**Kick-off: corded pool cleaning robot**

Owners of private pools want a machine that vacuums the floor while they do something else. We need a corded robot for them, at 20,000 a year. It is a middle-priced product, and cost weighs heavily in every choice.

**Use**
- Pools up to 12 m long, 5 m wide and 2.5 m deep. It crosses 12 m within a minute.
- It moves 15 m³ of water an hour, holds back sand of 0.15 mm and carries 1 kg of dirt.
- The owner can adjust its path by hand to suit the pool, and empties the filter without tools.
- Dropped in, it floods, sinks and lands upright. Lifted out, it drains by itself.

**Given supply**
- Our existing poolside unit gives 24 V DC at 5 A through a round four-pole socket with a screw collar. It swaps polarity on a timer, after a 2 s pause, and trips after 2 s over 7 A.
- It stands halfway along a long side, 3 m back from the water.
- Nothing tells it where the robot is, so expect the robot to hit walls at full speed.

**Limits**
- Storage space: 550 mm long, 430 mm wide, 400 mm high, without the loose cable.
- At most 8.5 kg without the cable.

**Loads and safety**
- 300 N on the carrying point, when lifted out full of water.
- 100 N pull on the cable, to IEC 60335-1.
- 0.03 bar across a clogged filter.
- IP68 for everything electrical that goes under water.
- A 12 mm test finger must not reach the pump's moving parts.

**Environment**
- Chlorinated or salt water, fine sand, and long days in the sun.

Processes and suppliers are open.

## Design

**What the water asks for**

15 m³/h is 4.2 litres a second. The supply gives 120 W, and 15 m of cable with two 1.5 mm² cores loses about 1.7 V at 5 A, so some 111 W reaches the robot. Crossing 12 m in a minute is 0.2 m/s. With a front of about 0.08 m² and a drag coefficient of 1, that takes 0.5 × 1000 × 0.08 × 0.2² = 1.6 N, plus the cable's drag. Moving the robot is easy. Pumping takes the power.

**One motor for suction and travel**

Driven wheels are the obvious choice. They need a second sealed motor and gearing, and they need weight: a robot that weighs 5 N in water gets only 2.5 N of grip at a friction of 0.5. The pumped water already carries enough push. Through a mouth of 53 mm bore it leaves at 1.9 m/s, and 4.2 kg/s × 1.9 m/s gives about 8 N. With the nozzle set straight, the mouth points 27 degrees above level, so 8 N × cos 27° = 7 N pushes the robot along. The jet's upward part presses it on the floor. The wheels run free.

To reverse, an upright pump with one propeller would fit under 400 mm, but it needs a diverter valve and something to move it. I lay the motor along the robot with a propeller on each end of its shaft. Both have the same hand. One blows its outlet flap open while the other sucks its own shut, and swapping polarity swaps their roles.

**Pump above, filter below**

The filter bag is 216 x 330 mm and stands about 90 mm high on the tub's floor. Through-axles at 75 mm would pass straight through it, so each wheel gets its own stub axle. The pump's axis lies at 183 mm, above the filter.

Water enters through two slots of 146 x 24 mm, 14 mm above the pool's floor, at about 0.6 m/s. Flaps close them when the flow stops. The bag has about 0.16 m² of 100 micron cloth and some 6 litres of room. It lies inside its stand, so the flow presses it on to the bars. An 8 mm sponge cord, squeezed to 5.6 mm, seals the hem on the floor. A clogged bag lifts its stand with 0.069 m² × 3,000 Pa = 207 N. Four turn-buttons must hold this and the squeezed cord's push, which has to be measured.

**Propeller, motor and seals**

Each propeller is 63 mm across with a 56 mm pitch and runs about 1 mm clear of its shroud. At 2,800 rpm I estimate 0.10 N m for the working propeller, up to 0.16 for the idle one and 0.04 for the seals: 0.30 N m, or 88 W. From 111 W, that asks 79% of the motor, which is tight for a brushed one.

The motor is bought: 24 V, 120 W, 76 mm across, with a hardened 8 mm shaft out of both ends and a self-resetting thermal cut-out. A 3 mm cross pin drives each propeller. At a 0.9 N m peak it presses on the plastic with 90 N a side over 2 x 3 mm, or 15 MPa.

The motor sits in a glass-filled PBT housing between two caps on O-rings. Each cap holds two lip seals with grease between them. A wave washer holds the motor endways with 62 N, against a propeller thrust of about 11 N (3.5 kPa over 31 cm²). It also takes up length errors, so each cap seats only on its O-ring face.

**Steering by hand**

Each nozzle turns on its seat from -75 to +45 degrees in clicks of 15. This needs no sensor or actuator. The axles are rigid, so the side force must make the tyres slip. I estimate that they slip only where friction is below 0.45 to 0.5, with the nozzle at 75 degrees. The other way it stops at 45: there 1.7 N of side force, 0.19 m from the robot's middle, works against tyres that carry 9.1 N at 0.096 m, and they slip only below 1.7 × 0.19 / (9.1 × 0.096) = 0.37. On a rougher floor, or at small settings, the robot creeps sideways instead. The wheels drive nothing and need no grip, so before release the soft TPE tyres must give way to a harder, slicker material, whose friction on wet, rough plaster has to be measured and stay below 0.3, a fifth under the lower limit. It may run louder on tiles. Still to be worked out are the material itself, its hold on the rim, where the soft tyre stretches over barbs 0.8 mm high, and the trim: in acetal, the four tyres would weigh 1.8 N more in water. Unless the trim takes this back, the tyres carry 10.9 N and the lower limit drops to 1.7 × 0.19 / (10.9 × 0.096) = 0.31, hardly above 0.3. A kilogram of sand adds 6 N in water: 1.7 × 0.19 / (16.9 × 0.096) = 0.20. For a full bag the tyres must be slicker still, or the side force greater.

**Sinking upright**

Foam blocks high in the dome and two stainless bars low in the tub set the trim. The estimate is 5 N of weight in water, with the centre of buoyancy only 5 mm above the centre of mass. Trapped air would upset this, so a 6 mm vent opens near the dome's crest.

**Shell, handle and walls**

Tub, dome, handle and bumpers are ASA, which stands sun and chlorine. The shell's walls are 3.5 mm. Four over-centre latches with sprung wire loops join tub and dome. I estimate 100 N each, or 400 N against a 300 N lift; what creep in the levers and lugs leaves of it has to be measured. Four 4.2 mm screws carry the handle, 75 N each.

The robot hits walls with about 20 litres of water inside: 27.5 kg at an estimated 0.25 to 0.3 m/s is about 1 J. Behind each bumper's bar, two ribs carry the knock to the tub beside the drain. The drain ports sit behind the bumpers under silicone flaps, which suction shuts and outflowing water opens.

**Making 20,000 a year**

That volume pays for injection moulds, so nearly all plastic pieces are moulded, with draft and even walls. The tub needs slides for arches, drain ports and latch recesses. Its latch-pin holes are drilled afterwards. The end caps' seal seats are moulded small and bored true. Axles are cold-headed, latch loops bent from spring wire, trim bars sawn, and filter cloth and drain flaps die-cut. Motor, seals, O-rings, glands, plug and screws are bought.

**Cable**

A spiral gland leads the cable through the top. Under the dome, a screwed clamp with two ridges takes the pull, so none reaches the joints. The cable then enters the motor's terminal box through a potted gland, which stops water creeping along the cores. Cable and gland are therefore replaced together. Two clamshell floats and six foam sleeves sit on the cable.

**Assembly and service**

The pump is closed first and leak-tested as a unit, then strapped under the dome. Tub, wheels and filter are built separately, and the top drops on. The owner opens four latches, lifts off the top, turns four buttons and lifts out the filter. The dirt stays on the tub's floor and is rinsed out. The ducts come off without opening the motor.

**Check against the brief**

- Size: met. 480 mm of 550 over the bumpers, 383 mm of 430 over the hub screws, 287 mm to the handle and 340 mm of 400 to the top of the strain relief.
- Mass: to be weighed, an estimated 7.5 kg without cable.
- Reach: to be tested in the far corners. Led square to the pool's edge and drawn straight from there, the cable needs √(6² + 5² + 2.5²) + 3 = 11.2 m of the 15 m planned. Floating on the surface and hanging down to the robot, it needs about 13 m (7.8 + 2.5 + 3, less the robot's own size), which leaves 2 m of slack. The model's cable is still 13 m, which leaves none, and must become 15 m; the 2 m more lose another 0.2 V and ask 79% of the motor instead of 78%.
- Flow and crossing time: to be tested, with the motor's efficiency as the risk: its maker's curve must show 79% at 0.30 N m and 2,800 rpm.
- 0.15 mm sand: met by the 100 micron cloth itself. The cord's seal on the floor is to be tested.
- 1 kg of dirt: met, with 6 litres of room; 1 kg of sand fills about 0.7.
- Path set by hand: missed on rough floors, the weak spot, where the soft tyres grip and the robot creeps sideways. The model doesn't yet have the harder, slicker tyres, which are to be tested there with a full bag.
- Filter without tools: met, as latches and turn-buttons work by hand.
- Landing upright: to be tested, since 5 mm is a small margin. If it tips, it needs more foam and heavier trim bars.
- Draining: to be tested.
- 300 N lift, 100 N cable pull, clogged filter and wall knocks: to be tested.
- IP68: to be tested.
- Test finger: met. The grille's gaps stay under 9 mm and the guard's slots are 6 mm.
- Chlorine, salt, sand and sun: to be tested. The wheel bushes run flooded and unsealed, so sand will wear them: their life has to be measured, and a seal added if it is short.
- Supply: plug and voltage met. The current is to be tested with the flow. A start draws up to 19 A, but the armature spins up in about 0.0004 kg m² × 293 rad/s / 0.6 N m = 0.2 s, well within the trip's 2 s.
- Cost: not costed; moulds and pieces must be priced before release.

design.py (build123d, millimetres) builds the pieces and their assembly, and ends with product, the parts list, where each made piece names the folder of its shop programs. Its other words: bodies: what moves as one, the first standing still; joins: how the copies of a body hold; joints: a tree, each at 0 in the pose drawn; stops: copies that meet at the end of a range; followers: pushed along until they touch; rolls: how it runs on the floor; cables: drawn only; order: each copy with the way it comes from, and how far; show: about six seconds of the product at work; along: threaded on before the wire is fixed; limbs: a latch, tab or flap that bends as part of its piece; yearly: how many are made in a year; spec: the ratings, loads, sizes and flows of such a product; drives: what moves each axis; tools: tool points with their payload. Part 1 of 3:

FILE: design.py
"""Corded pool cleaner: one sealed motor pumps water through a filter bag and drives the robot by its jet."""

import functools
import math

from build123d import *

# Frame: x along the axles, y along travel. Both ends are alike; end pieces are drawn for +y.

# Shell
WALL = 3.5
DRAFT = 1
LEAD_IN = 0.5
FULLNESS = 2.35  # of the plan: 2 would be an ellipse
FLOOR_Z = 25
SPLIT_Z = 137
TUB_ROWS = [(FLOOR_Z, 147, 224), (80, 156, 229), (SPLIT_Z, 162, 234), (162, 163, 235)]  # height, half width, half length
TUB_EDGE_R = 6
DOME_ROWS = [(SPLIT_Z, 162, 234), (165, 158, 221), (192, 147, 203), (219, 130, 181), (243, 108, 153), (263, 80, 119), (277, 42, 72)]
DISH_Z, DISH_R = 238, 140
DISH_DRAIN_D = 6
VENT_Y, VENT_D = 56, 3
CREST_VENT_Y, CREST_VENT_D = -83, 6  # under the handle's front end: the air leaves the dome's crest as the robot floods
GUIDE_RIB, GUIDE_DROP = (40, 226.5), 7  # at the tub's inner wall
SIDE_RIB = (157.7, 25)  # at the dome's inner wall

# Spine and handle
SPINE_T = 2
SPINE_GAP = 0.15
SPINE_HALF, SPINE_KNEE_Y, SPINE_KNEE_R, SPINE_FLARE = 29, 92, 170, 21.5
SPINE_END_Y, SPINE_END_R, SPINE_CORNER_R = 212, 115, 24
SPINE_SCREW = (26, 119)
SPINE_BOSS_Z = 248
HANDLE_W, HANDLE_Z, HANDLE_R = 40, 287, 295
HANDLE_EDGE_Z, HANDLE_EDGE_R = 275, 190
HANDLE_WALL, HANDLE_RIB_T = 3, 1.6
HANDLE_SCREW, HANDLE_SEAT_Z = (9, 73), 250
COVER_HALF, COVER_T = 62, 3
COVER_SCREW_Y, COVER_SEAT_Z = 38, 270.5
BLOCK_X, BLOCK_HALF, BLOCK_Z = 94, 165, (146, 242)
GLAND_Y, GLAND_Z, GLAND_PAD_D, GLAND_PAD_T = 102, 271, 29, 3.5
LOCK_NUT = (20, 5)  # across flats and high; a pocket keeps it from turning
CLAMP_X, CLAMP_Z, CLAMP_SCREW, CLAMP_W, CLAMP_T, CLAMP_BITE = 43, 234, 11.5, 10, 3.5, 1.2  # the cable's anchorage

# Running gear
WHEEL_R, WHEEL_X, WHEEL_W, AXLE_Y = 75, 162, 26, 96
RIM_R, RIM_T = 61.5, 2.8
BARBS, BARB, TYRE_STRETCH = 10, (0.8, 8, 6), 0.2  # height, width and length of what keys the tyre to the rim
SPOKES, SPOKE_ROOT_W, SPOKE_TIP_W, SPOKE_DEPTH = 5, 21, 12, 14
SPOKE_TURN = (-4, -4)
GROOVES, GROOVE_W, GROOVE_DEPTH = 44, 3.6, 2.2
TYRE_POCKETS = 22
HUB_D, BUSH_D, BUSH_BORE, BUSH_L, BUSH_FLANGE = 19, 14, 10.4, 21, 1.5
BUSH_STEP_Z, BUSH_BARB, BUSH_SLOT_Z = 18, 0.4, 10
CAP_D, CAP_SUNK, CAP_T = 22, 1, 3
AXLE_D, AXLE_HEAD_D, AXLE_HEAD_T = 10, 16, 3  # stub axles leave the tub free for the filter
AXLE_SEAT_X, AXLE_BOSS_X, AXLE_END_X = 139.5, 160.2, 184
ARCH_R, ARCH_X, ARCH_ROOT_X, ARCH_T, ARCH_FOOT_Z = 80.4, 166, 104, 2.4, 32
ARCH_CUT = [(166, 100), (143, 58), (110, 30)]  # the outer leg is swept back to the tub
ARCH_BOSS, ARCH_BOSS_D = (131, 143, 46), 7  # the small hollow boss behind that leg

# Latches: u along the shell, v up from the split, w outward
LATCH_AT, LATCH_TURN = (99, 199), 43
RECESS_W, RECESS_DEPTH, RECESS_FOOT, RECESS_FOOT_DEPTH, RECESS_FLARE = 34, 6, -49, 7.5, LATCH_TURN + 3
RECESS_TOP, RECESS_TOP_DEPTH = 20, 9.3
LEVER_W, LEVER_TOP, LEVER_TIP, LEVER_FACE, LEVER_T = 29, -5, -45, 4, 1.8
THUMB_V, THUMB = -36, (25, 0.5)  # the dimple's place, and its radius and depth
CHEEK_U, CHEEK_T = 10.5, 2.8
SEAT_U, CHEEK_STEP_V, SEAT_NECK = 6.2, (-12, -17.3), 1.8  # the cheeks step in to carry the loop, so that its whole length springs
LEVER_PIN = (-8.5, -0.5)
LEVER_REST_V = -28
LOOP_EYE = (-19, -3)  # the loop pulls 2.5 inside the pin: the latch shuts over centre
LOOP_R, LOOP_TOP, WIRE_D, LOOP_BEND_R, LOOP_END_U = 17, 17, 2, 2.5, 1
# The shut loop is sprung by 1.2, at 130 N a mm; play and the shells' give leave 100 N. It is drawn into its lug by a part of this, and its corners are bent on for the rest
LOOP_BITE, LOOP_FREE = 0.5, 4  # mm and degrees
LUG_SEAT_R, LUG_FACE = 14, 2.7
HINGE_U, HINGE_W, HINGE_NECK = 6.2, 8, 4.4
PIN_D, PIN_HOLE_D, KNURL_D, KNURL_L = 2, 2.1, 2.25, 2.5

# Nozzles: z along the swivel axis, y up the slope
NOZZLE_AT, NOZZLE_RISE = (170, 220), 45
FOOT_R, FOOT_T, CONE_R, NOZZLE_WALL = 44, 1.8, 41.5, 2.4
MOUTH_R, MOUTH_AT, MOUTH_TILT = 29.5, (-4, 22), 18
GRIPS = [(72, 40, 0.9), (128, 14, 0.6)]  # finger dimples on each side of the cone: degrees from the hinge, radius, depth
POINTER = (2.5, 0.5)  # radius and height of the pip over the index dots
GRILLE_BARS, GRILLE_PITCH, GRILLE_T, GRILLE_H = 5, 9.3, 1.3, 7.5  # slots of 8 keep fingers from the propeller
JOURNAL_R, SEAT_T, JOURNAL_PLAY = 39, 2.2, 0.3
RETAINER_R, RETAINER_T, RETAINER_SCREW_R = 45, 3, 35
DETENT_R, DETENT_D, DETENT_FLANK, PIP_R = 42.5, 3.2, 50, 1.9
NOZZLE_WINDOW = (102, 77)
STEP, SWIVEL = 15, (-75, 45)
STOP_HALF = 4  # degrees
DOT_AT, DOT_L, DOTS = (0, -52, 1.5), 14, (4, 3.6, 3.2, 2.8, 2.4, 2.2)
FLAP_R, FLAP_T, FLAP_PIN, KNUCKLE_W, KNUCKLE_R, FLAP_OPEN = 27.5, 2.2, (23, -2.4), 20, 2.4, 90

# Bumpers and drains
BUMPER_HALF, BUMPER_Z, BUMPER_TOP_R, BUMPER_CORNER_R, BUMPER_EDGE_R = 83, (28, 85), 165, 31, 3
BUMPER_CENTRE, BUMPER_R, BUMPER_WALL = (77, 66), 157, WALL
BAR_Y, BAR_Z, BAR_R, BAR_BOW_R = 240, 47, 11, 105
BAR_RIB_T, BAR_RIB_PITCH, BAR_RIB_BACKS = 2.6, 8, (217, 219)  # the upper and the lower rib end clear of the open drain flap
WINDOW_HALF, WINDOW_Z = 55, (57, 69)
PANEL_Y, PANEL_W, PANEL_TOP_Z = 210, 110, 72
PORT_W, PORT_Z, PORT_BARS, PORT_BAR_W = 64, (33, 56), 3, 3  # the bars bear the flap against the suction
BUMPER_SCREW = (46, 52)  # a straight driver passes over the inlet
DRAIN_T, DRAIN_SQUEEZE, DRAIN_HINGE_Z = 1.5, 0.2, 59

# Inlets, trim weights and filter
INLET_Y, INLET_L, INLET_W, INLET_Z, INLET_WALL = 115, 146, 24, (14, 42), 2.2
PIVOT_Y, PIVOT_D, INLET_FLAP_T, INLET_OPEN = 98, 4, 2, 70
EAR_X, EAR_T = 83, 4
WEIGHT = (180, 20, 5)
WEIGHT_SCREW = (72, 86)
BAG = (216, 330, 55)  # width, length, corner radius
BAG_T, BAG_TOP_Z, SEAM = 0.5, 119, 10
BAG_RIB = (1.2, 2.4, 12)  # on the tub's floor, inside the bag: play, thickness, height
CORD_D, CORD_GAP, CORD_TAIL = 8, 5.6, (0.8, 16)  # the sponge cord is squeezed by 30%
STAND_WALL, STAND_PLAY, STAND_LEAN, STAND_BAND_Z = 3, 0.6, 0.7, 55
STAND_LIP, STAND_LIFT = (9.4, 12), 0.6  # out from the bag, and clear of the floor: the cord presses the stand up against the catches
STAND_BARS_X, STAND_BARS_Y, STAND_BAR_W, STAND_RIB = (-46, 0, 46), (-102, -51, 0, 51, 102), 10, (2, 6)
CATCH_OUT, CATCH_POST_D, CATCH_POST_H, CATCH_NOSE, CATCH_WALL = 20, 9, 22, 14.5, 2.3
CATCH_WASHER = (5.3, 15, 1.2)
CATCH_RING, CATCH_GAP = (9, 2), 1.6  # the squeezed O-ring under the catch brakes it, and holds it up against its washer

# Pump, drawn about its axis
PUMP_Z = 183
MOTOR_R, MOTOR_FRONT, CAN_END, BELL_R, MOTOR_REAR = 38, -48, 18, 31, 50
MOTOR_BOSS_D, MOTOR_BOSS_Y, ROTOR_R, ROTOR_HALF = 30, 54.5, 27.3, 38
WAVE, WAVES = (30.5, 38, 0.4), 3  # free, the wave washer is 3.3 high: it holds the motor against the propellers' thrust
SHAFT_D, SHAFT_THREAD, SHAFT_PITCH, SHAFT_THREAD_L, DRIVE_PIN, DRIVE_PIN_Z, DRIVE_PIN_PLAY = 8, 5, 0.8, 9, (3, 12), 2, 0.5
PROP_Y, PROP_L, PROP_R, PROP_HUB_D, PROP_PITCH, BLADES = 96, 16, 31.5, 16, 56, 3
HOUSING_R, HOUSING_HALF, FLANGE_R, FLANGE_T, BOLT_R, LOBE_D, LOBE_L = 41.5, 56, 45, 3.5, 46.5, 7.6, 11
END_CAP_T, PEG_R, PEG_D, PEG_L = 4, 26, 5, 11
DUCT_BOLT_R, DUCT_BOSS_L, DUCT_PILOT_H = 51, 8, 3
SEAL = (8, 19, 7)
SEAL_Y = (59.5, 69.5)  # two at each end, with waterproof grease packed between them
O_RING, O_GROOVE = (80, 2.5), (3.3, 1.9)
BOX, BOX_R, BOX_X, BOX_WALL = (60, 52), 9, 86, 3.6
LID_T, LID_LIP, LID_TONGUE, LID_SCREW, LID_LOBE_L = 4, 1.5, 6, (18, 29), 12
LID_RING, LID_GROOVE = (60, 2), (2.7, 1.5)
ENTRY_X, ENTRY_Y, ENTRY_D = 70, 43, 22
LEAD_AT, LEAD_HOLE = (22, -8), (10, 16)  # the motor's leads leave its narrow bell; their plug is passed through this window as it slides in
BOARD, BOARD_R, BOARD_X, BOARD_T, BOARD_SCREWS = (38, 40), 3, 50, 1.6, [(-3, 16), (-13, -16)]
BOARD_Y, SOCKETS = -6, [(1, 4), (1, -8)]  # supply, motor
SOCKET, SOCKET_PITCH, SOCKET_H, SOCKET_DEPTH, LEAD_PLUG_H = (5.2, 10.2), 5, 10.7, 6.5, 6  # XT30
GUARD_R, SHROUD_R, DUCT_R, DUCT_WALL, DUCT_FLANGE_T = 35, 32.5, 27, 2.3, 3
GUARD_SLOTS, GUARD_SLOT_W, GUARD_SLOT_L, GUARD_PITCH, GUARD_BAR = 4, 6, 20, 8, 4
SPIGOT_R, SPIGOT_H, SPIGOT_FLANK, ELBOW_GAP = DUCT_R + 1.6, 1.2, 28, 1
STRAP_Y, STRAP_W, STRAP_T, STRAP_SCREW_X, STRAP_BOSS_Z, SADDLE_Z = 37, 12, 3, 52, 231, 208
STRAP_EAR_T, STRAP_DRAW = 3.5, 0.4  # the screws draw the ears up by so much
DOWEL_Y, DOWEL_D, DOWEL_H = -20, 5, 6  # it holds the housing against thrust and torque

# Cable: the first metre hangs in an upright plane through the gland
CABLE_D, CABLE_TURN = 9, 210
FOAM_BORE = 8  # stretched over the cable, the floats stay where they are set
RELIEF_NUT_H, RELIEF_BEND_R, RELIEF_BEND, RELIEF_COILS = 14, 72, 36, 6
FLOAT_D, FLOAT_L, FLOAT_END_R, FLOAT_WALL = 38, 106, 15, 1.8
TONGUE_X, TONGUE_T, TONGUE_L, TONGUE_LEAD = 5, 1.5, 4.5, 1.5
CLIP_X, CLIP_W, CLIP_L, CLIP_FLAT, CLIP_PIP_Z, CLIP_PIP_D, CLIP_RAMP, BAND_LINE = 21, 16, 10.5, 15.4, 5, 4, 20, 1.3
FLOATS = [(133, 324, -23, 5), (236, 241, -63, -30)]  # out from the gland, height, slope, roll
SLEEVE_D, SLEEVE_L, SLEEVE_END_R, NECK_D, NECK_L = 23, 150, 3, 16.5, 6
COIL_TURN, COIL_TIGHT_R, COIL_EASY_R, COIL_FAR_RUN, COIL_NEAR_RUN = 40, 32, 90, 165, 140
COIL = [(262, 690, -566, -60, 4.5, 0), (278, 676, -552, -72, 4.5, 0), (322, 650, -558, -84, 11.5, -1), (392, 610, -536, -96, 11.5, -1),
        (430, 560, -524, -108, 35, 1), (385, 596, -538, -96, 48, -1), (345, 640, -550, -84, 38, 1), (312, 684, -548, -72, 48, -1)]  # near, far, left, right, height, side of its float
PLUG_AT = (110, 560)  # where it lies beside the coil

# Thread-forming screws: diameter, pilot, clearance, boss
BIG, MID, SMALL = (4.2, 3.3, 4.6, 9), (3.5, 2.8, 3.9, 7.5), (2.9, 2.3, 3.2, 6.4)

UP = (Align.CENTER, Align.CENTER, Align.MIN)
DOWN = (Align.CENTER, Align.CENTER, Align.MAX)
BOTH = (1, -1)
FLIP = Rot(180, 0, 0)
FLOOR_TOP = FLOOR_Z + WALL
HINGE_FOOT = LEVER_PIN[0] - HINGE_NECK / 2
PIVOT_Z = INLET_Z[1] + INLET_FLAP_T / 2
EAR_TOP = PIVOT_Z + PIVOT_D / 2 + 0.2
CAP_FACE_Y = HOUSING_HALF + END_CAP_T
RETAINER_Z = -SEAT_T - JOURNAL_PLAY
STAND_FOOT = CORD_GAP + STAND_WALL
SHAFT_SHOULDER = PROP_Y + PROP_L
SEAL_BOSS_Z = SEAL_Y[1] + SEAL[2] - HOUSING_HALF
STRAIGHT_L = SLEEVE_L + 2 * NECK_L


def sin(angle):
    return math.sin(math.radians(angle))


def cos(angle):
    return math.cos(math.radians(angle))


def tan(angle):
    return math.tan(math.radians(angle))


def corners(x, y, *z):
    return [(i * x, j * y, *z) for i in BOTH for j in BOTH]


def across(y):
    """The plane square to Y at y, with its z along +Y and its x along X."""
    return Plane((0, y, 0), (1, 0, 0), (0, 1, 0))


def facing(origin, outward):
    """An upright plane: z outward, y up."""
    return Plane(origin, Vector(0, 0, 1).cross(Vector(outward)), outward)


ENDS = [Rot(0, 0, 180), Rot(0, 0, 0)]  # front, rear
LATCHES = [facing((i * LATCH_AT[0], j * LATCH_AT[1], SPLIT_Z), (i * sin(LATCH_TURN), j * cos(LATCH_TURN), 0)) for i in BOTH for j in (-1, 1)]
HUBS = [facing((0, j * AXLE_Y, WHEEL_R), (i, 0, 0)) for i in BOTH for j in (-1, 1)]
NOZZLES = [Plane((0, j * NOZZLE_AT[0], NOZZLE_AT[1]), (-j, 0, 0), (0, j * cos(NOZZLE_RISE), sin(NOZZLE_RISE))) for j in (-1, 1)]
CATCHES = [Rot(0, 0, turn) * Pos(0, size / 2 + CATCH_OUT, FLOOR_TOP) for turn, size in ((180, BAG[1]), (0, BAG[1]), (-90, BAG[0]), (90, BAG[0]))]
CLAMP = Pos(CLAMP_X, GLAND_Y, CLAMP_Z)
MOUTH = Plane((0, *MOUTH_AT), (1, 0, 0), (0, -sin(MOUTH_TILT), cos(MOUTH_TILT)))
ELBOW_Y = NOZZLE_AT[0] - (NOZZLE_AT[1] - PUMP_Z) / tan(NOZZLE_RISE)
WEIGHT_EDGE_Y = PIVOT_Y + ((EAR_TOP - PIVOT_Z) * cos(INLET_OPEN) - INLET_FLAP_T / 2) / sin(INLET_OPEN)  # the open flap leans on it


# ---------------------------------------------------------------- bodies that the shells are cut from


def oval(z, a, b):
    """The plan at height z, a and b from its middle."""
    turns = range(0, 360, 15)
    reach = [(abs(cos(t)) ** FULLNESS + abs(sin(t)) ** FULLNESS) ** (-1 / FULLNESS) for t in turns]
    points = [Vector(a * r * cos(t), b * r * sin(t), z) for t, r in zip(turns, reach)]
    return Face(Wire([Edge.make_spline(points, periodic=True, parameters=list(range(len(points) + 1)))]))


@functools.cache
def bowl(inset):
    """The tub's body, inset from its skin."""
    lift = [inset * (z == FLOOR_Z or z > SPLIT_Z) for z, _, _ in TUB_ROWS]
    with BuildPart() as body:
        loft([oval(z + up, a - inset, b - inset) for (z, a, b), up in zip(TUB_ROWS, lift)])
        fillet(body.faces().sort_by(Axis.Z)[0].edges(), TUB_EDGE_R - inset)
    return body.part


@functools.cache
def dish(inset):
    """The ball that hollows the hand recess."""
    with BuildPart() as ball:
        with Locations((0, 0, DISH_Z + DISH_R)):
            Sphere(DISH_R + inset, rotation=(0, -90, 0))
    return ball.part


@functools.cache
def crown(inset):
    """The dome's body with its hand recess, inset from its skin."""
    rows = []
    for k, (z, a, b) in enumerate(DOME_ROWS):
        low, high = DOME_ROWS[max(k - 1, 0)], DOME_ROWS[min(k + 1, len(DOME_ROWS) - 1)]
        leans = [math.atan2(low[i] - high[i], high[0] - low[0]) for i in (1, 2)]
        drop = inset * math.sin(sum(leans) / 2)
        rows.append((z - drop, *(size - (inset - drop * math.sin(t)) / math.cos(t) for size, t in zip((a, b), leans))))
    with BuildPart() as body:
        loft([oval(*row) for row in rows])
        add(dish(inset), mode=Mode.SUBTRACT)
    return body.part


@functools.cache
def spine_plan(grow):
    """All that lies over the spine's outline."""
    flank = [(SPINE_HALF, 0), (SPINE_HALF, SPINE_KNEE_Y), (SPINE_HALF + (SPINE_END_Y + 1 - SPINE_KNEE_Y) * tan(SPINE_FLARE), SPINE_END_Y + 1)]
    with BuildPart() as prism:
        with BuildSketch(Plane.XY.offset(SPLIT_Z + 10)) as plan:
            Polygon(*flank, *[(-x, y) for x, y in flank[::-1]], align=None)
            with Locations((0, SPINE_END_Y - SPINE_END_R)):
                Circle(SPINE_END_R, mode=Mode.INTERSECT)
            fillet(plan.vertices().group_by(Axis.Y)[-1], SPINE_CORNER_R)
            fillet(plan.vertices().group_by(Axis.Y)[1], SPINE_KNEE_R)
            mirror(about=Plane.XZ)
            if grow:
                offset(amount=grow)
        extrude(amount=HANDLE_Z - SPLIT_Z)
    return prism.part


@functools.cache
def arch(radius, draft):
    """The room under a wheel arch, on a hub plane; radius holds at its outer edge."""
    with BuildPart() as room:
        for x in (ARCH_ROOT_X, ARCH_X + 60):
            r = radius + (ARCH_X - x) * tan(draft)
            with BuildSketch(Plane.XY.offset(x)):
                Circle(r)
                Rectangle(2 * r, WHEEL_R, align=(Align.CENTER, Align.MAX))
        loft(ruled=True)
    return room.part


def fender(side):
    """One wheel arch on its hub plane; side is the way its swept leg lies."""
    with BuildPart() as guard:
        add(arch(ARCH_R, 0.6))
        add(arch(ARCH_R - ARCH_T, -0.6), mode=Mode.SUBTRACT)
        split(bisect_by=Plane.XY.offset(ARCH_X), keep=Keep.BOTTOM)
        split(bisect_by=Plane((0, ARCH_FOOT_Z - WHEEL_R, ARCH_X), z_dir=(0, 1, -tan(DRAFT))))
        with BuildSketch(Plane((0, 0, 0), (0, 0, 1), (-1, 0, 0))):
            with BuildLine():
                sweep_back = [(x, z - WHEEL_R) for x, z in ARCH_CUT]
                ThreePointArc(*sweep_back)
                Polyline(sweep_back[-1], (sweep_back[-1][0], -WHEEL_R), (ARCH_X + 9, -WHEEL_R), (ARCH_X + 9, sweep_back[0][1]), sweep_back[0])
            make_face()
        extrude(amount=100, dir=(side, 0, 0), mode=Mode.SUBTRACT)
    return guard.part


def recess(rows, grow=0):
    """A latch's recess on its plane, through rows of height and depth."""
    with BuildPart() as pocket:
        for v, depth in rows:
            half, back, flare = RECESS_W / 2 + grow * tan(45 - RECESS_FLARE / 2), depth + grow, 14 * tan(RECESS_FLARE)
            with BuildSketch(Plane((0, v, 0), (1, 0, 0), (0, 1, 0))):
                Polygon((-half, back), (-half - flare, back - 14), (half + flare, back - 14), (half, back), align=None)
        loft(ruled=True)
    return pocket.part


def axle_flat(x, half):
    """The flat round an axle's boss, on a hub plane."""
    with BuildPart() as flat:
        with BuildSketch(Plane((0, 0, x), (1, 0, 0), (0, -tan(0.6), 1))):
            Polygon((-half, half), (-half - 1, -40), (half + 1, -40), (half, half), align=None)
        extrude(amount=25, taper=-DRAFT)
    return flat.part


def drain_panel(grow):
    """The flat-backed recess behind a bumper."""
    with BuildPart() as pocket:
        with BuildSketch(Plane.XY.offset(PANEL_TOP_Z + grow)):
            with Locations((0, PANEL_Y - grow + 20)):
                RectangleRounded(PANEL_W + 2 * grow, 40, 3 + grow)
        extrude(amount=-55, taper=-0.6)
    return pocket.part


PANEL = Plane((0, PANEL_Y, PANEL_TOP_Z), (-1, 0, 0), (0, cos(0.6), -sin(0.6)))  # z outward, y up from the panel's top
PANEL_SCREWS = [(i * BUMPER_SCREW[0], BUMPER_SCREW[1] - PANEL_TOP_Z) for i in BOTH]


def bumper_screws(out):
    """Along the robot, so far out from the panel."""
    return [across(0).location * Pos(x, -z, y) for x, y, z in (PANEL.from_local_coords((*at, out)) for at in PANEL_SCREWS)]


def drain_port():
    """The port and the two screw holes through a panel."""
    with BuildPart() as holes:
        with BuildSketch(PANEL.offset(-WALL - 0.5)):
            with Locations((0, sum(PORT_Z) / 2 - PANEL_TOP_Z)):
                pitch = (PORT_W + PORT_BAR_W) / (PORT_BARS + 1)
                with GridLocations(pitch, 1, PORT_BARS + 1, 1):
                    RectangleRounded(pitch - PORT_BAR_W, PORT_Z[1] - PORT_Z[0], 3)
            with Locations(PANEL_SCREWS):
                Circle(MID[2] / 2)
        extrude(amount=WALL + 2, taper=-DRAFT)
    return holes.part


def boss(d, height):
    """A drafted post standing on z = 0, d across at its top."""
    return Solid.make_cone(d / 2 + height * tan(0.7), d / 2, height)


def hanging(d, height):
    """A drafted post that hangs down to z = 0, d across at its foot."""
    return Solid.make_cone(d / 2, d / 2 + height * tan(0.7), height)


def pilot(screw, depth):
    """The drafted hole that a thread-forming screw goes into, up from z = 0."""
    lean = depth / 2 * tan(0.7)
    return Solid.make_cone(screw[1] / 2 + lean, screw[1] / 2 - lean, depth)


def bag_plan(grow):
    """The filter bag's outline, as a sketch."""
    with BuildSketch() as plan:
        RectangleRounded(BAG[0] + 2 * grow, BAG[1] + 2 * grow, BAG[2] + grow)
    return plan.sketch


# ---------------------------------------------------------------- chassis


@functools.cache
def tub_room(inset):
    """The inside of the tub, behind its flats and recesses."""
    with BuildPart() as room:
        add(bowl(inset))
        add([end * drain_panel(inset) for end in ENDS], mode=Mode.SUBTRACT)
        add([hub * axle_flat(AXLE_SEAT_X + WALL - inset, 14 + inset) for hub in HUBS], mode=Mode.SUBTRACT)
        bulge = recess([(-95, RECESS_FOOT_DEPTH + 0.7), (RECESS_FOOT, RECESS_FOOT_DEPTH), (4, RECESS_DEPTH - 0.3)], inset)
        add([latch * bulge for latch in LATCHES], mode=Mode.SUBTRACT)
    return room.part


def floor_post(d, height):
    """A screw boss that stands on the floor."""
    with BuildPart() as post:
        with Locations((0, 0, -1)):
            add(boss(d, height + 1))
        with Locations(Pos(0, 0, height) * FLIP):
            add(pilot(BIG, height), mode=Mode.SUBTRACT)
    return post.part


def floor_fittings():
    """Inlet, flap bearings and weight bosses at one end of the floor."""
    with BuildPart() as end:
        for z, way in ((FLOOR_TOP - 1, INLET_Z[1]), (FLOOR_Z + 1, INLET_Z[0])):
            with BuildSketch(Plane.XY.offset(z)):
                with Locations((0, INLET_Y)):
                    RectangleRounded(INLET_L + 2 * INLET_WALL + 1, INLET_W + 2 * INLET_WALL + 1, 6)
            extrude(amount=way - z, taper=DRAFT)
        with BuildSketch(Plane.XY.offset(FLOOR_TOP - 1)):
            with Locations([(i * EAR_X, PIVOT_Y - 2) for i in BOTH]):
                Rectangle(EAR_T, 16)
        extrude(amount=EAR_TOP - FLOOR_TOP + 1, taper=0.6)
        with BuildSketch(Plane.YZ):
            with Locations((PIVOT_Y, PIVOT_Z)):
                Circle(PIVOT_D / 2 + 0.2)
                Rectangle(PIVOT_D + 0.4, PIVOT_D, align=(Align.CENTER, Align.MIN))
        extrude(amount=EAR_X + EAR_T, both=True, mode=Mode.SUBTRACT)
        with Locations([(i * WEIGHT_SCREW[0], WEIGHT_SCREW[1], FLOOR_TOP) for i in BOTH]):
            add(floor_post(BIG[3], EAR_TOP - FLOOR_TOP))
    return end.part


def inlet_slot():
    """The passage up through an inlet, narrowest at the floor."""
    with BuildPart() as slot:
        for z in INLET_Z:
            with BuildSketch(Plane.XY.offset(FLOOR_Z + WALL / 2)):
                with Locations((0, INLET_Y)):
                    RectangleRounded(INLET_L, INLET_W, 3.5)
            extrude(amount=(z - FLOOR_Z - WALL / 2) * 1.05, taper=-0.6)
    return slot.part


def axle_boss():
    """The gusseted tube that carries a stub axle, on its hub plane."""
    root = AXLE_SEAT_X + WALL - 1
    with BuildPart() as tube:
        with Locations((0, 0, root)):
            add(boss(AXLE_D + 6, AXLE_BOSS_X - root))
        for turn in (0, 90):
            with BuildSketch(Plane.XY.offset(root).rotated((0, 0, turn))):
                Rectangle(30, 2.6)
            with BuildSketch(Plane.XY.offset(AXLE_BOSS_X - 3).rotated((0, 0, turn))):
                Rectangle(19, 2)
            loft(ruled=True)
    return tube.part


def latch_hinge():
    """The two eyes that carry a lever's pin, on its latch plane."""
    with BuildPart() as eyes:
        for i in BOTH:
            with BuildSketch(Plane((i * HINGE_U, *LEVER_PIN), (0, 1, 0), (1, 0, 0))):
                Circle(HINGE_NECK / 2)
                Rectangle(HINGE_NECK, RECESS_DEPTH + 1, align=(Align.CENTER, Align.MAX))
                Rectangle(HINGE_NECK / 2, HINGE_NECK / 2, align=(Align.MAX, Align.MIN))
            extrude(amount=HINGE_W / 2, both=True)
    return eyes.part


def side_rib(side):
    """It rises over the rim, and centres the dome across."""
    (x, y), top, foot = SIDE_RIB, SPLIT_Z + GUIDE_DROP, WHEEL_R
    with BuildPart() as rib:
        with BuildSketch(Plane.XY.offset(top)):
            with Locations((x, side * y)):
                Rectangle(30, 2)
        extrude(amount=foot - top, taper=-0.6)
        with BuildSketch(Plane.XZ):
            Polygon((x - 4.5, top), (x - 2.5, top), (x, SPLIT_Z), (x + 1.5, SPLIT_Z), (x - 4.5, foot), (x - 5.3, foot), align=None)
        extrude(amount=2 * y, both=True, mode=Mode.INTERSECT)
    return rib.part


@functools.cache
def tub_as_moulded():
    with BuildPart() as tub:
        add(bowl(0))
        # The rim is level, and rises only under the arches
        with BuildPart(mode=Mode.SUBTRACT):
            with Locations((0, 0, SPLIT_Z)):
                Box(400, 500, 40, align=UP)
            add([hub * arch(ARCH_R - ARCH_T / 2, 0) for hub in HUBS], mode=Mode.SUBTRACT)
        add([hub * fender(1 if hub.x_dir.Y * hub.origin.Y > 0 else -1) for hub in HUBS])
        add([end * drain_panel(0) for end in ENDS], mode=Mode.SUBTRACT)
        add([hub * axle_flat(AXLE_SEAT_X + WALL, 14) for hub in HUBS], mode=Mode.SUBTRACT)
        pocket = recess([(RECESS_FOOT - 4, RECESS_FOOT_DEPTH - 5), (RECESS_FOOT, RECESS_FOOT_DEPTH), (HINGE_FOOT, RECESS_DEPTH), (3, RECESS_DEPTH + 0.15)])
        add([latch * pocket for latch in LATCHES], mode=Mode.SUBTRACT)
        add([hub * axle_boss() for hub in HUBS] + [latch * latch_hinge() for latch in LATCHES])
        with Locations([Plane(at, z_dir=(-at[0], 0, 0)) for at in corners(*ARCH_BOSS)]):
            add(hanging(ARCH_BOSS_D, 14))
            add(pilot(MID, 5), mode=Mode.SUBTRACT)
        add(tub_room(WALL), mode=Mode.SUBTRACT)
        with Locations([hub.offset(AXLE_SEAT_X - 1) for hub in HUBS]):
            Cylinder(AXLE_D / 2, 30, align=UP, mode=Mode.SUBTRACT)
        add([end * drain_port() for end in ENDS], mode=Mode.SUBTRACT)
        add([end * side_rib(j) for end in ENDS for j in BOTH])
        # Floor: inlets, a keel between them, the catches' posts and the rib inside the bag's hem
        add([end * floor_fittings() for end in ENDS] + [catch * floor_post(CATCH_POST_D, CATCH_POST_H) for catch in CATCHES])
        with BuildSketch(Plane.XY.offset(FLOOR_Z + 1)):
            Rectangle(2.4, 2 * INLET_Y - INLET_W - 2)
        extrude(amount=INLET_Z[0] - FLOOR_Z - 1, taper=0.6)
        with Locations((0, 0, INLET_Z[0])):
            add(hanging(5.8, FLOOR_Z + 1 - INLET_Z[0]))
        play, thick, high = BAG_RIB
        extrude(Pos(0, 0, FLOOR_TOP - 1) * (bag_plan(-play) - bag_plan(-play - thick)), amount=high + 1, taper=DRAFT)
        add([end * inlet_slot() for end in ENDS], mode=Mode.SUBTRACT)
    return tub.part


def pin_line(latch):
    """A lever's pin goes in from the robot's end, where z points."""
    return Plane(latch.from_local_coords((0, *LEVER_PIN)), z_dir=latch.x_dir * math.copysign(1, latch.x_dir.Y * latch.origin.Y))


def make_tub():
    with BuildPart() as tub:
        add(tub_as_moulded())
        with Locations([pin_line(latch) for latch in LATCHES]):
            Cylinder(PIN_HOLE_D / 2, LEVER_W, mode=Mode.SUBTRACT)
    return tub.part


def bumper_body(inset):
    """The bumper's pillow with its bar, inset from its skin."""
    foot, top = BUMPER_Z
    with BuildPart() as pillow:
        with BuildSketch(facing((0, PANEL_Y - 22 - inset, 0), (0, 1, 0))) as outline:
            with Locations((0, foot + inset)):
                Rectangle(2 * (BUMPER_HALF - inset), top, align=(Align.CENTER, Align.MIN))
            with Locations(Pos(0, top - BUMPER_TOP_R) * Rot(0, 0, -90)):
                Circle(BUMPER_TOP_R - inset, mode=Mode.INTERSECT)
            fillet(outline.vertices().group_by(Axis.Y)[-1], BUMPER_CORNER_R - inset)
            fillet(outline.vertices().group_by(Axis.Y)[0], 5.5 - inset)
        extrude(amount=55, taper=DRAFT)
        with Locations((0, *BUMPER_CENTRE)):
            Sphere(BUMPER_R - inset, rotation=(0, 0, -90), mode=Mode.INTERSECT)
        if not inset:
            fillet(pillow.faces().filter_by(GeomType.SPHERE).edges(), BUMPER_EDGE_R)
        with BuildSketch(Plane.YZ):
            with Locations((BAR_Y - BAR_R, BAR_Z)):
                Circle(BAR_R - inset)
        bow = Axis((0, BAR_Y - BAR_R - BAR_BOW_R, 0), (0, 0, 1))
        add(revolve(axis=bow, revolution_arc=80, mode=Mode.PRIVATE).rotate(bow, -40))
    return pillow.part


def bumper_window():
    """The opening over the bar, which the drained water leaves by."""
    sill, top = WINDOW_Z
    with BuildPart() as window:
        with BuildSketch(facing((0, BAR_Y, 0), (0, 1, 0))) as lens:
            with BuildLine():
                ThreePointArc((-WINDOW_HALF - 9, sill), (0, top), (WINDOW_HALF + 9, sill))
                Line((WINDOW_HALF + 9, sill), (-WINDOW_HALF - 9, sill))
            make_face()
            fillet(lens.vertices(), 1.5)
        extrude(amount=-25, taper=DRAFT)
    return window.part


def bar_ribs():
    """They span the drain's recess, and carry the bar's knocks to the tub's skin beside it."""
    with BuildPart() as ribs:
        for i, back in zip(BOTH, BAR_RIB_BACKS):
            with BuildPart():
                with BuildSketch(facing((0, BAR_Y, BAR_Z + i * BAR_RIB_PITCH / 2), (0, 1, 0))):
                    Rectangle(2 * BUMPER_HALF, BAR_RIB_T)
                extrude(amount=-45, taper=0.5)
                add(bowl(-0.1).split(across(back), Keep.BOTTOM), mode=Mode.SUBTRACT)
    return ribs.part


def make_bumper():
    with BuildPart() as bumper:
        add(bumper_body(0))
        add(bumper_body(BUMPER_WALL), mode=Mode.SUBTRACT)
        add(bumper_window(), mode=Mode.SUBTRACT)
        add(bowl(-0.1), mode=Mode.SUBTRACT)
        with BuildPart():  # two bosses press the drain flap on to its panel
            with Locations(bumper_screws(DRAIN_T - DRAIN_SQUEEZE)):
                add(hanging(MID[3], 30))
            add(bar_ribs())
            add(bumper_body(BUMPER_WALL / 2), mode=Mode.INTERSECT)
        with Locations(bumper_screws(DRAIN_T - DRAIN_SQUEEZE)):
            add(pilot(MID, 14), mode=Mode.SUBTRACT)
    return bumper.part


DRAIN_SHEET = (PANEL_W - 7, PANEL_TOP_Z - 2 - (PORT_Z[0] - 4))
DRAIN_TOP, DRAIN_TONGUE, DRAIN_SLOT = -2, PORT_W + 8, 3


def make_drain_flap():
    """A rubber sheet whose tongue lies over the port."""
    with BuildPart() as flap:
        with BuildSketch():
            with Locations((0, DRAIN_TOP)):
                RectangleRounded(*DRAIN_SHEET, 3, align=(Align.CENTER, Align.MAX))
            with Locations([(i * (DRAIN_TONGUE + DRAIN_SLOT) / 2, DRAIN_HINGE_Z - PANEL_TOP_Z - 20) for i in BOTH]):
                SlotOverall(44, DRAIN_SLOT, rotation=90, mode=Mode.SUBTRACT)
            with Locations(PANEL_SCREWS):
                Circle(MID[2] / 2, mode=Mode.SUBTRACT)
        extrude(amount=DRAIN_T)
    return flap.part


def make_inlet_flap():
    """About its pivots."""
    length, width = 2 * EAR_X - EAR_T - 1, INLET_Y - PIVOT_Y + INLET_W / 2 + 4
    with BuildPart() as flap:
        with BuildSketch():
            RectangleRounded(length, width, 1, align=(Align.CENTER, Align.MIN))
        extrude(amount=INLET_FLAP_T / 2, both=True, taper=2)
        for i in BOTH:
            with Locations(Plane((i * (length / 2 - 2), 0, 0), z_dir=(i, 0, 0))):
                Cylinder(PIVOT_D / 2, EAR_T + 4, align=UP)
        with BuildSketch(Plane.XY.offset(INLET_FLAP_T / 2)):
            with Locations((0, width / 2 + 3)):
                Rectangle(length - 8, 1.4)
                with GridLocations(37, 1, 5, 1):
                    Rectangle(1.4, width - 10)
        extrude(amount=1.4, taper=3)
    return flap.part


def make_trim_weight():
    """It rights the sinking robot; its edge keeps the flap's pivots in their bearings and stops the open flap."""
    with BuildPart() as weight:
        with Locations((0, WEIGHT_EDGE_Y - WEIGHT[1] / 2)):
            Box(*WEIGHT, align=UP)
        with Locations([(i * WEIGHT_SCREW[0], WEIGHT_SCREW[1]) for i in BOTH]):
            Hole(BIG[2] / 2)
    return weight.part


# ---------------------------------------------------------------- latches


def back_wall(v):
    return -RECESS_DEPTH - (RECESS_FOOT_DEPTH - RECESS_DEPTH) * (v - HINGE_FOOT) / (RECESS_FOOT - HINGE_FOOT)


def lever_holes():
    """The pin's hole, and the seat that the loop's ends snap into from behind."""
    with BuildPart() as holes:
        with BuildSketch(Plane.YZ):
            with Locations(LEVER_PIN):
                Circle(PIN_D / 2)
            with Locations(LOOP_EYE):
                Circle(WIRE_D / 2 + 0.1)
                Polygon((SEAT_NECK / 2, 0), (-SEAT_NECK / 2, 0), (-SEAT_NECK / 2, -1.2), (-WIRE_D, -4), (WIRE_D, -4), (SEAT_NECK / 2, -1.2), align=None)
        extrude(amount=LEVER_W / 2 + 1, both=True)
    return holes.part


def make_latch_lever():
    under, knee, (upper, lower) = LEVER_FACE - LEVER_T, LEVER_TIP + 8, CHEEK_STEP_V
    cheek = [(CHEEK_U, LEVER_TOP), (CHEEK_U, upper), (SEAT_U, lower), (SEAT_U, knee)]
    with BuildPart() as lever:
        with BuildSketch(Plane.XY.offset(under)):
            with BuildLine():
                Polyline((-LEVER_W / 2, knee), (-LEVER_W / 2, LEVER_TOP), (LEVER_W / 2, LEVER_TOP), (LEVER_W / 2, knee))
                ThreePointArc((LEVER_W / 2, knee), (0, LEVER_TIP), (-LEVER_W / 2, knee))
            make_face()
        extrude(amount=LEVER_T)
        fillet(lever.faces().sort_by(Axis.Z)[-1].edges(), 1.2)
        with Locations((0, THUMB_V, LEVER_FACE + THUMB[0] - THUMB[1])):
            Sphere(THUMB[0], rotation=(90, 0, 0), mode=Mode.SUBTRACT)
        with BuildPart():  # two cheeks, and a web between them
            with BuildSketch(Plane.XY.offset(under)):
                Polygon(*cheek, *[(u + CHEEK_T, v) for u, v in cheek[::-1]], align=None)
            extrude(amount=-10, taper=0.6)
            mirror(about=Plane.YZ)
            with BuildSketch(Plane.XY.offset(under)):
                with Locations((0, lower + 1.2)):
                    Rectangle(2 * SEAT_U + 4, 1.6)
            extrude(amount=-10, taper=0.6)
            with BuildSketch(Plane.YZ):
                Polygon((LEVER_TOP + 1, 3), (knee, 3), (knee, -1), (LEVER_REST_V, back_wall(LEVER_REST_V)), (LEVER_PIN[0] + 1, -4.5), (LEVER_TOP + 1, -1.5), align=None)
            extrude(amount=LEVER_W, both=True, mode=Mode.INTERSECT)
        add(lever_holes(), mode=Mode.SUBTRACT)
    return lever.part


LOOP_WAIST = LOOP_TOP - LOOP_R - LOOP_EYE[0]


def make_latch_loop():
    """Passivated stainless spring wire, about its two ends, which snap into the lever."""
    with BuildPart() as loop:
        with BuildLine() as path:
            FilletPolyline((LOOP_END_U, 0), (LOOP_R, 0), (LOOP_R, LOOP_WAIST), radius=LOOP_BEND_R)
            ThreePointArc((LOOP_R, LOOP_WAIST), (0, LOOP_WAIST + LOOP_R), (-LOOP_R, LOOP_WAIST))
            FilletPolyline((-LOOP_R, LOOP_WAIST), (-LOOP_R, 0), (-LOOP_END_U, 0), radius=LOOP_BEND_R)
        with BuildSketch(Plane.YZ.offset(LOOP_END_U)):
            Circle(WIRE_D / 2)
        sweep(path=path.wire())
    return loop.part


def latch_lug():
    """The half-round lug under a loop, with a lip that keeps the wire on. Its seat is narrower than the loop, which bears only at its crown."""
    half, top, lip = LOOP_R - WIRE_D / 2 - 0.9, LOOP_TOP - WIRE_D / 2 + LOOP_BITE, LOOP_EYE[1] + WIRE_D / 2 + 0.1
    with BuildPart() as lug:
        with BuildSketch(Plane.XY.offset(lip)):
            with BuildLine():
                seat = CenterArc((0, top - LUG_SEAT_R), LUG_SEAT_R, 5, 170)
                Polyline(seat @ 1, (-LUG_SEAT_R - 0.4, -1), (LUG_SEAT_R + 0.4, -1), seat @ 0)
            make_face()
        extrude(amount=-RECESS_TOP_DEPTH - lip - 1)
        with BuildSketch(Plane.XY.offset(lip)):
            Ellipse(half, top + 1.2)
        extrude(amount=LUG_FACE - lip)
        fillet(lug.faces().sort_by(Axis.Z)[-1].edges(), 2.2)
        split(bisect_by=Plane.XZ, keep=Keep.BOTTOM)
    return lug.part


def lug_pocket():
    with BuildPart() as pocket:
        with BuildSketch(Plane.XZ.offset(1)):
            with Locations((0, -3)):
                Rectangle(25, 5.5)
        with BuildSketch(Plane.XZ.offset(-7)):
            with Locations((0, -3.5)):
                Rectangle(21, 5.5 - 1.2)
        with BuildSketch(Plane.XZ.offset(-12.5)):
            with Locations((0, -3.7)):
                Rectangle(10, 5.5 - 1.8)
        loft(ruled=True)
    return pocket.part


# ---------------------------------------------------------------- wheels


def windows(grow):
    """The five openings between the spokes, as a sketch."""
    half, rim = 180 / SPOKES, RIM_R - RIM_T
    taper = math.degrees(math.atan((SPOKE_ROOT_W - SPOKE_TIP_W) / 2 / (rim - 15)))
    apex = (SPOKE_ROOT_W / 2 + 15 * tan(taper) - grow) / (sin(half) + cos(half) * tan(taper))
    with BuildSketch() as one:
        Polygon((apex, 0), (apex + 80, -80 * tan(half + taper)), (apex + 80, 80 * tan(half + taper)), align=None)
        Circle(rim + min(grow, RIM_T / 2), mode=Mode.INTERSECT)
        fillet(one.vertices().sort_by(Axis.X)[0], 4 + grow)
        fillet(one.vertices().group_by(Axis.X)[-1], 2)
    with BuildSketch() as five:
        with PolarLocations(0, SPOKES, start_angle=90 + half):
            add(one.sketch)
    return five.sketch


def barb(grow):
    """One key of the rim, at its middle on +x."""
    high, wide, long = BARB
    with BuildPart() as key:
        with BuildSketch(Plane((RIM_R - 1, 0, WHEEL_W / 2), (0, 1, 0), (1, 0, 0))):
            Rectangle(wide + 2 * grow, long + 2 * grow)
        extrude(amount=1 + high + grow, taper=30)
    return key.part


BUSH_NECK = BUSH_D / 2 + 0.06 - BUSH_STEP_Z * tan(0.7)  # radius of the hub's bore at its step


def make_wheel():
    back, lean = WHEEL_W - SPOKE_DEPTH, WHEEL_W / 2 * tan(0.7)
    with BuildPart() as wheel:
        with BuildSketch(Plane.XZ):
            with BuildLine():
                Polyline((0, back), (RIM_R - RIM_T - 0.6, back), (RIM_R - RIM_T - 0.2, 0), (RIM_R - lean, 0), (RIM_R, WHEEL_W / 2), (RIM_R - lean, WHEEL_W - 0.6),
                         (RIM_R - lean - 0.6, WHEEL_W), (0, WHEEL_W), close=True)
            make_face()
        revolve()
        # The spokes are hollow from behind
        with BuildPart(mode=Mode.SUBTRACT):
            with Locations((0, 0, back - 1)):
                add(boss(2 * (RIM_R - RIM_T - 1), SPOKE_DEPTH + 1 - WALL))
            extrude(Pos(0, 0, WHEEL_W) * windows(WALL), amount=-SPOKE_DEPTH - 2, taper=DRAFT, mode=Mode.SUBTRACT)
        extrude(Pos(0, 0, WHEEL_W) * windows(0), amount=-SPOKE_DEPTH - 0.5, taper=2, mode=Mode.SUBTRACT)
        add(hanging(HUB_D, WHEEL_W - 1))
        with BuildSketch(Plane.XZ):
            mouth, wide = BUSH_D / 2 + 0.06, BUSH_NECK + BUSH_BARB + 0.3
            Polygon((0, 0), (mouth + 0.6, 0), (mouth, 0.6), (BUSH_NECK, BUSH_STEP_Z), (wide, BUSH_STEP_Z), (wide + 0.1, WHEEL_W), (0, WHEEL_W), align=None)
        revolve(mode=Mode.SUBTRACT)
        with Locations((0, 0, WHEEL_W)):
            Cylinder(CAP_D / 2 + 0.5, CAP_SUNK, align=DOWN, mode=Mode.SUBTRACT)
        with PolarLocations(0, BARBS):
            add(barb(0))
    return wheel.part


TYRE_W = WHEEL_W - 0.5

def make_tyre():
    middle, bore = TYRE_W / 2, RIM_R - TYRE_STRETCH
    with BuildPart() as tyre:
        with BuildSketch(Plane.XZ) as section:
            with BuildLine():
                ThreePointArc((WHEEL_R - 2.5, 0), (WHEEL_R, middle), (WHEEL_R - 2.5, TYRE_W))
                Polyline((WHEEL_R - 2.5, TYRE_W), (bore + 0.15, TYRE_W), (bore - 0.15, 0), (WHEEL_R - 2.5, 0))
            make_face()
            fillet(section.vertices().group_by(Axis.X)[-1], 5)
        revolve()
        for way, turn in ((1, 0), (-1, 180 / GROOVES)):
            with BuildPart(mode=Mode.PRIVATE) as groove:
                with BuildSketch(Plane((WHEEL_R - GROOVE_DEPTH + 2.6, 0, middle + way * middle), (1, 0, 0), (0, 0, -way))):
                    Rectangle(6, GROOVE_W + 0.8)
                extrude(amount=middle - 1.5, taper=2)
            with PolarLocations(0, GROOVES, start_angle=turn):
                add(groove.part, mode=Mode.SUBTRACT)
        with BuildPart(mode=Mode.PRIVATE) as pocket:  # pockets keep the walls even
            with BuildSketch(Plane.XY.offset(-1)):
                Rectangle(3.6, 14)
            extrude(amount=TYRE_W - 4.5, taper=DRAFT)
        with PolarLocations(RIM_R + 5.2, TYRE_POCKETS):
            add(pocket.part, mode=Mode.SUBTRACT)
        with PolarLocations(0, BARBS):
            add(barb(0.05), mode=Mode.SUBTRACT)
    return tyre.part


def bush_blank():
    """The bore is narrowest in the middle."""
    bore, middle, shoulder = BUSH_BORE / 2, (BUSH_L - BUSH_FLANGE) / 2, BUSH_STEP_Z + 0.2
    with BuildPart() as blank:
        with BuildSketch(Plane.XZ):
            Polygon((bore + 0.5, -BUSH_FLANGE), (HUB_D / 2, -BUSH_FLANGE), (HUB_D / 2, 0), (BUSH_D / 2, 0), (BUSH_NECK - 0.07, shoulder), (BUSH_NECK + BUSH_BARB, shoulder),
                    (BUSH_NECK + BUSH_BARB, shoulder + 0.5), (BUSH_NECK - 0.4, BUSH_L), (bore + 0.14, BUSH_L), (bore, middle), (bore + 0.14, 0.4 - BUSH_FLANGE), align=None)
        revolve()
    return blank.part


def make_wheel_bush():
    """Four barbed fingers snap over the step in the hub, and the axle keeps them spread."""
    with BuildPart() as bush:
        add(bush_blank())
        for turn in (45, 135):
            with BuildSketch(Plane.XY.offset(BUSH_SLOT_Z)):
                Rectangle(HUB_D, 1.4, rotation=turn)
            extrude(amount=BUSH_L, taper=-DRAFT, mode=Mode.SUBTRACT)
    return bush.part


CAP_Z = WHEEL_X + WHEEL_W - CAP_SUNK + 0.3 - AXLE_END_X
CAP_SEAT = CAP_Z + CAP_T - 2


def make_hub_cap():
    """It stands on the axle's end, and keeps the wheel on."""
    with BuildPart() as cap:
        add(hanging(BUSH_D - 2, CAP_Z))
        with Locations((0, 0, CAP_Z)):
            Cylinder(CAP_D / 2, CAP_T, align=UP)
        fillet(cap.edges().sort_by(Axis.Z)[-1], 1.5)
        with Locations((0, 0, CAP_Z + CAP_T)):
            CounterBoreHole(2.2, 4.4, CAP_Z + CAP_T - CAP_SEAT)
    return cap.part


AXLE_L = AXLE_END_X - AXLE_SEAT_X
AXLE_SHANK, AXLE_HEAD_R, AXLE_CHAMFER, AXLE_KNURL, AXLE_TAP = AXLE_D + 0.08, 1, 0.6, 16, (11, 14)


def make_axle():
    """Knurled into the tub's boss from inside."""
    with BuildPart() as axle:
        Cylinder(AXLE_HEAD_D / 2, AXLE_HEAD_T, align=DOWN)
        fillet(axle.edges().sort_by(Axis.Z)[0], AXLE_HEAD_R)
        Cylinder(AXLE_SHANK / 2, AXLE_L, align=UP)
        chamfer(axle.edges().sort_by(Axis.Z)[-1], AXLE_CHAMFER)
        with Locations((0, 0, AXLE_L)):
            Hole(2, AXLE_TAP[0])
            Hole(1.65, AXLE_TAP[1])
    return axle.part


# ---------------------------------------------------------------- top


def spine_screws(z):
    return corners(*SPINE_SCREW, z)


def dome_room(inset):
    """The inside of the dome; it steps in behind the spine and the latches."""
    with BuildPart() as room:
        add(crown(inset))
        with BuildPart(mode=Mode.SUBTRACT):
            add(spine_plan(inset))
            add(crown(inset + SPINE_T), mode=Mode.SUBTRACT)
        add([latch * dome_recess(inset) for latch in LATCHES], mode=Mode.SUBTRACT)
    return room.part


def dome_recess(grow):
    return recess([(-4, RECESS_DEPTH - 0.6), (RECESS_TOP, RECESS_TOP_DEPTH), (50, RECESS_TOP_DEPTH + 0.4)], grow)


def saddle():
    """The rib that the motor housing is drawn up against."""
    with BuildPart() as rib:
        with BuildSketch(Plane.XY.offset(SADDLE_Z)):
            Rectangle(2 * HOUSING_R - 3, 2)
        extrude(amount=55, taper=-0.5)
        with BuildSketch(Plane.XY.offset(STRAP_BOSS_Z + 3)):
            Rectangle(2 * STRAP_SCREW_X, 2)
        extrude(amount=30, taper=-0.5)
        with Locations(Pos(0, 0, PUMP_Z) * Rot(90, 0, 0)):
            Cylinder(HOUSING_R, 10, mode=Mode.SUBTRACT)
    return rib.part


def clamp_screws(z):
    return [(0, j * CLAMP_SCREW, z) for j in BOTH]


def cable_saddle():
    """Two gusseted bosses and a notched rib, which the cable is clamped up against; about the cable."""
    with BuildPart() as seat:
        with Locations(clamp_screws(0)):
            add(hanging(MID[3], 36))
        with BuildSketch():
            Rectangle(2.2, 2 * CLAMP_SCREW)
        extrude(amount=36, taper=-0.5)
        with BuildSketch(Plane.XY.offset(2)):
            with Locations([(0, j * CLAMP_SCREW) for j in BOTH]):
                Rectangle(26, 2, align=(Align.MIN, Align.CENTER))
        extrude(amount=34, taper=-0.5)
        Cylinder(CABLE_D / 2, CLAMP_W, rotation=(0, 90, 0), mode=Mode.SUBTRACT)
        with Locations(clamp_screws(0)):
            add(pilot(MID, 36), mode=Mode.SUBTRACT)
    return seat.part


def guide_rib(side):
    """It leads the dome into the tub."""
    x, y = GUIDE_RIB
    with BuildPart() as rib:
        with BuildSketch(Plane.XY.offset(SPLIT_Z + 18)):
            with Locations((side * x, y)):
                Rectangle(2.2, 30)
        extrude(amount=-18 - GUIDE_DROP, taper=0.6)
        with BuildSketch(Plane.YZ):
            Polygon((y - 7, SPLIT_Z - GUIDE_DROP), (y - 2.5, SPLIT_Z - GUIDE_DROP), (y - 0.3, SPLIT_Z), (y + 1.8, SPLIT_Z), (y - 5.5, SPLIT_Z + 18), (y - 8, SPLIT_Z + 20), (y - 7.6, SPLIT_Z), align=None)
        extrude(amount=2 * x, both=True, mode=Mode.INTERSECT)
    return rib.part


def nozzle_window():
    """Under the spine."""
    with BuildPart() as window:
        with BuildSketch(Plane.XY.offset(SPLIT_Z + 20)):
            with Locations((0, NOZZLE_AT[0])):
                SlotOverall(*NOZZLE_WINDOW)
        extrude(amount=110)
    return window.part


@functools.cache
def dome_as_moulded():
    with BuildPart() as dome:
        add(crown(0))
        with BuildPart(mode=Mode.SUBTRACT):
            add(spine_plan(SPINE_GAP))
            add(crown(SPINE_T + SPINE_GAP), mode=Mode.SUBTRACT)
        add([latch * dome_recess(0) for latch in LATCHES], mode=Mode.SUBTRACT)
        add([latch * latch_lug() for latch in LATCHES])
        add([latch * lug_pocket() for latch in LATCHES], mode=Mode.SUBTRACT)
        with BuildPart(mode=Mode.SUBTRACT):
            add(dome_room(WALL))
            # Bosses for spine, handle and straps, the saddles of motor and cable, and the dowel's socket
            with Locations(spine_screws(SPINE_BOSS_Z - WALL)):
                add(hanging(MID[3] + 5.4, 25), mode=Mode.SUBTRACT)
            with Locations(corners(*HANDLE_SCREW, HANDLE_SEAT_Z)):
                add(hanging(BIG[3] + 1, 15), mode=Mode.SUBTRACT)
            with Locations(corners(STRAP_SCREW_X, STRAP_Y, STRAP_BOSS_Z)):
                add(hanging(BIG[3], 30), mode=Mode.SUBTRACT)
            with Locations([(0, j * STRAP_Y) for j in BOTH]):
                add(saddle(), mode=Mode.SUBTRACT)
            add(CLAMP * cable_saddle(), mode=Mode.SUBTRACT)
            with Locations((0, DOWEL_Y, PUMP_Z + HOUSING_R + 1)):
                add(hanging(DOWEL_D + 4.4, 12), mode=Mode.SUBTRACT)
                add(boss(DOWEL_D + 0.25, DOWEL_H + 2))
        with BuildPart(mode=Mode.SUBTRACT):
            add([hub * arch(ARCH_R + 0.5, 0) for hub in HUBS] + [end * nozzle_window() for end in ENDS])
            with Locations(spine_screws(SPINE_BOSS_Z)):
                add(hanging(MID[3] + 0.6, 25))
                Cylinder(MID[2] / 2, 8)
            with Locations(corners(*HANDLE_SCREW, HANDLE_SEAT_Z)):
                Cylinder(BIG[2] / 2, 15, align=UP)
            with Locations(corners(STRAP_SCREW_X, STRAP_Y, STRAP_BOSS_Z)):
                add(pilot(BIG, 17))
            with Locations((0, GLAND_Y, DISH_Z)):
                add(hanging(GLAND_PAD_D + 7, 40))
            with Locations([(0, j * VENT_Y, DISH_Z) for j in BOTH]):
                Cylinder(VENT_D / 2 + 1, 20, align=UP)
            with Locations((0, CREST_VENT_Y, DISH_Z)):
                Cylinder(CREST_VENT_D / 2 + 1, 40, align=UP)
        add([end * guide_rib(i) for end in ENDS for i in BOTH])
    return dome.part


def make_dome():
    with BuildPart() as dome:
        add(dome_as_moulded())
        with Locations((0, 0, DISH_Z)):
            Cylinder(DISH_DRAIN_D / 2, 20, mode=Mode.SUBTRACT)
    return dome.part


def make_cable_clamp():
    """Its two ridges bite into the sheath, either side of the dome's rib."""
    with BuildPart() as clamp:
        with BuildSketch(Plane.YZ):
            Circle(CABLE_D / 2 + CLAMP_T)
            Rectangle(4 * CLAMP_SCREW, 2 * CLAMP_T)
            Circle(CABLE_D / 2, mode=Mode.SUBTRACT)
        extrude(amount=CLAMP_W, both=True)
        with BuildSketch():
            RectangleRounded(CLAMP_W, 2 * CLAMP_SCREW + CLAMP_W, 3)
        extrude(amount=-CABLE_D, taper=DRAFT, mode=Mode.INTERSECT)
        with BuildSketch(Plane.XY.offset(CLAMP_BITE - CABLE_D / 2)):
            with Locations([(i * (CLAMP_W / 2 - 1.8), 0) for i in BOTH]):
                Rectangle(1.2, CABLE_D - 2)
        extrude(amount=-CLAMP_BITE - 0.3, taper=-15)
        with Locations(clamp_screws(0)):
            Hole(MID[2] / 2)
    return clamp.part


def make_buoyancy_block():
    """Closed-cell foam high in the dome: the robot sinks upright, and weighs only 5 N in water, so that the jet's side force slews it."""
    with BuildPart() as block:
        with BuildSketch(Plane.XY.offset(BLOCK_Z[0])):
            with Locations((BLOCK_X, 0)):
                RectangleRounded(90, 2 * BLOCK_HALF, 8, align=(Align.MIN, Align.CENTER))
        extrude(amount=BLOCK_Z[1] - BLOCK_Z[0], taper=2)
        add(crown(WALL), mode=Mode.INTERSECT)
    return block.part


def sector(radius, start, arc):
    """A slice of a disc, as a sketch."""
    with BuildSketch() as piece:
        with BuildLine():
            rim = CenterArc((0, 0), radius, start, arc)
            Polyline(rim @ 1, (0, 0), rim @ 0)
        make_face()
    return piece.sketch


def seat_bore():
    """A nozzle's bore with the notch for its stop, as a sketch."""
    with BuildSketch() as bore:
        start, notch = 270 + SWIVEL[0] - STOP_HALF, SWIVEL[1] - SWIVEL[0] + 2 * STOP_HALF
        add(sector(JOURNAL_R + 2.6, start, notch))
        add(sector(JOURNAL_R + JOURNAL_PLAY, start + notch, 360 - notch))
    return bore.sketch


def dots():
    """Where the index dots lie beside the rear nozzle, with their sizes."""
    return [((NOZZLES[1].location * Rot(0, 0, -k * STEP) * Pos(DOT_AT)).position, d) for k, d in enumerate(DOTS)]


def seat_cuts():
    """The rear nozzle's recess, bore, detent dimples and index dots."""
    seat = NOZZLES[1]
    with BuildPart() as cuts:
        with Locations(seat):
            Cone(FOOT_R + 0.6, FOOT_R + 0.6 + 10 * tan(NOZZLE_RISE + 1), 10, align=UP)
        extrude(seat * seat_bore(), amount=-SEAT_T - 0.5)
        with Locations([seat.location * Rot(0, 0, t) * Pos(0, DETENT_R, -SEAT_T - 0.2) for t in range(SWIVEL[0], SWIVEL[1] + 1, STEP)]):
            Cone(DETENT_D / 2 + 0.2 * tan(DETENT_FLANK), DETENT_D / 2 - 0.9 * tan(DETENT_FLANK), 1.1, align=UP)
        for at, d in dots():
            with Locations(Plane(at, z_dir=(0, 1, 0))):
                Cylinder(d / 2, DOT_L)
    return cuts.part
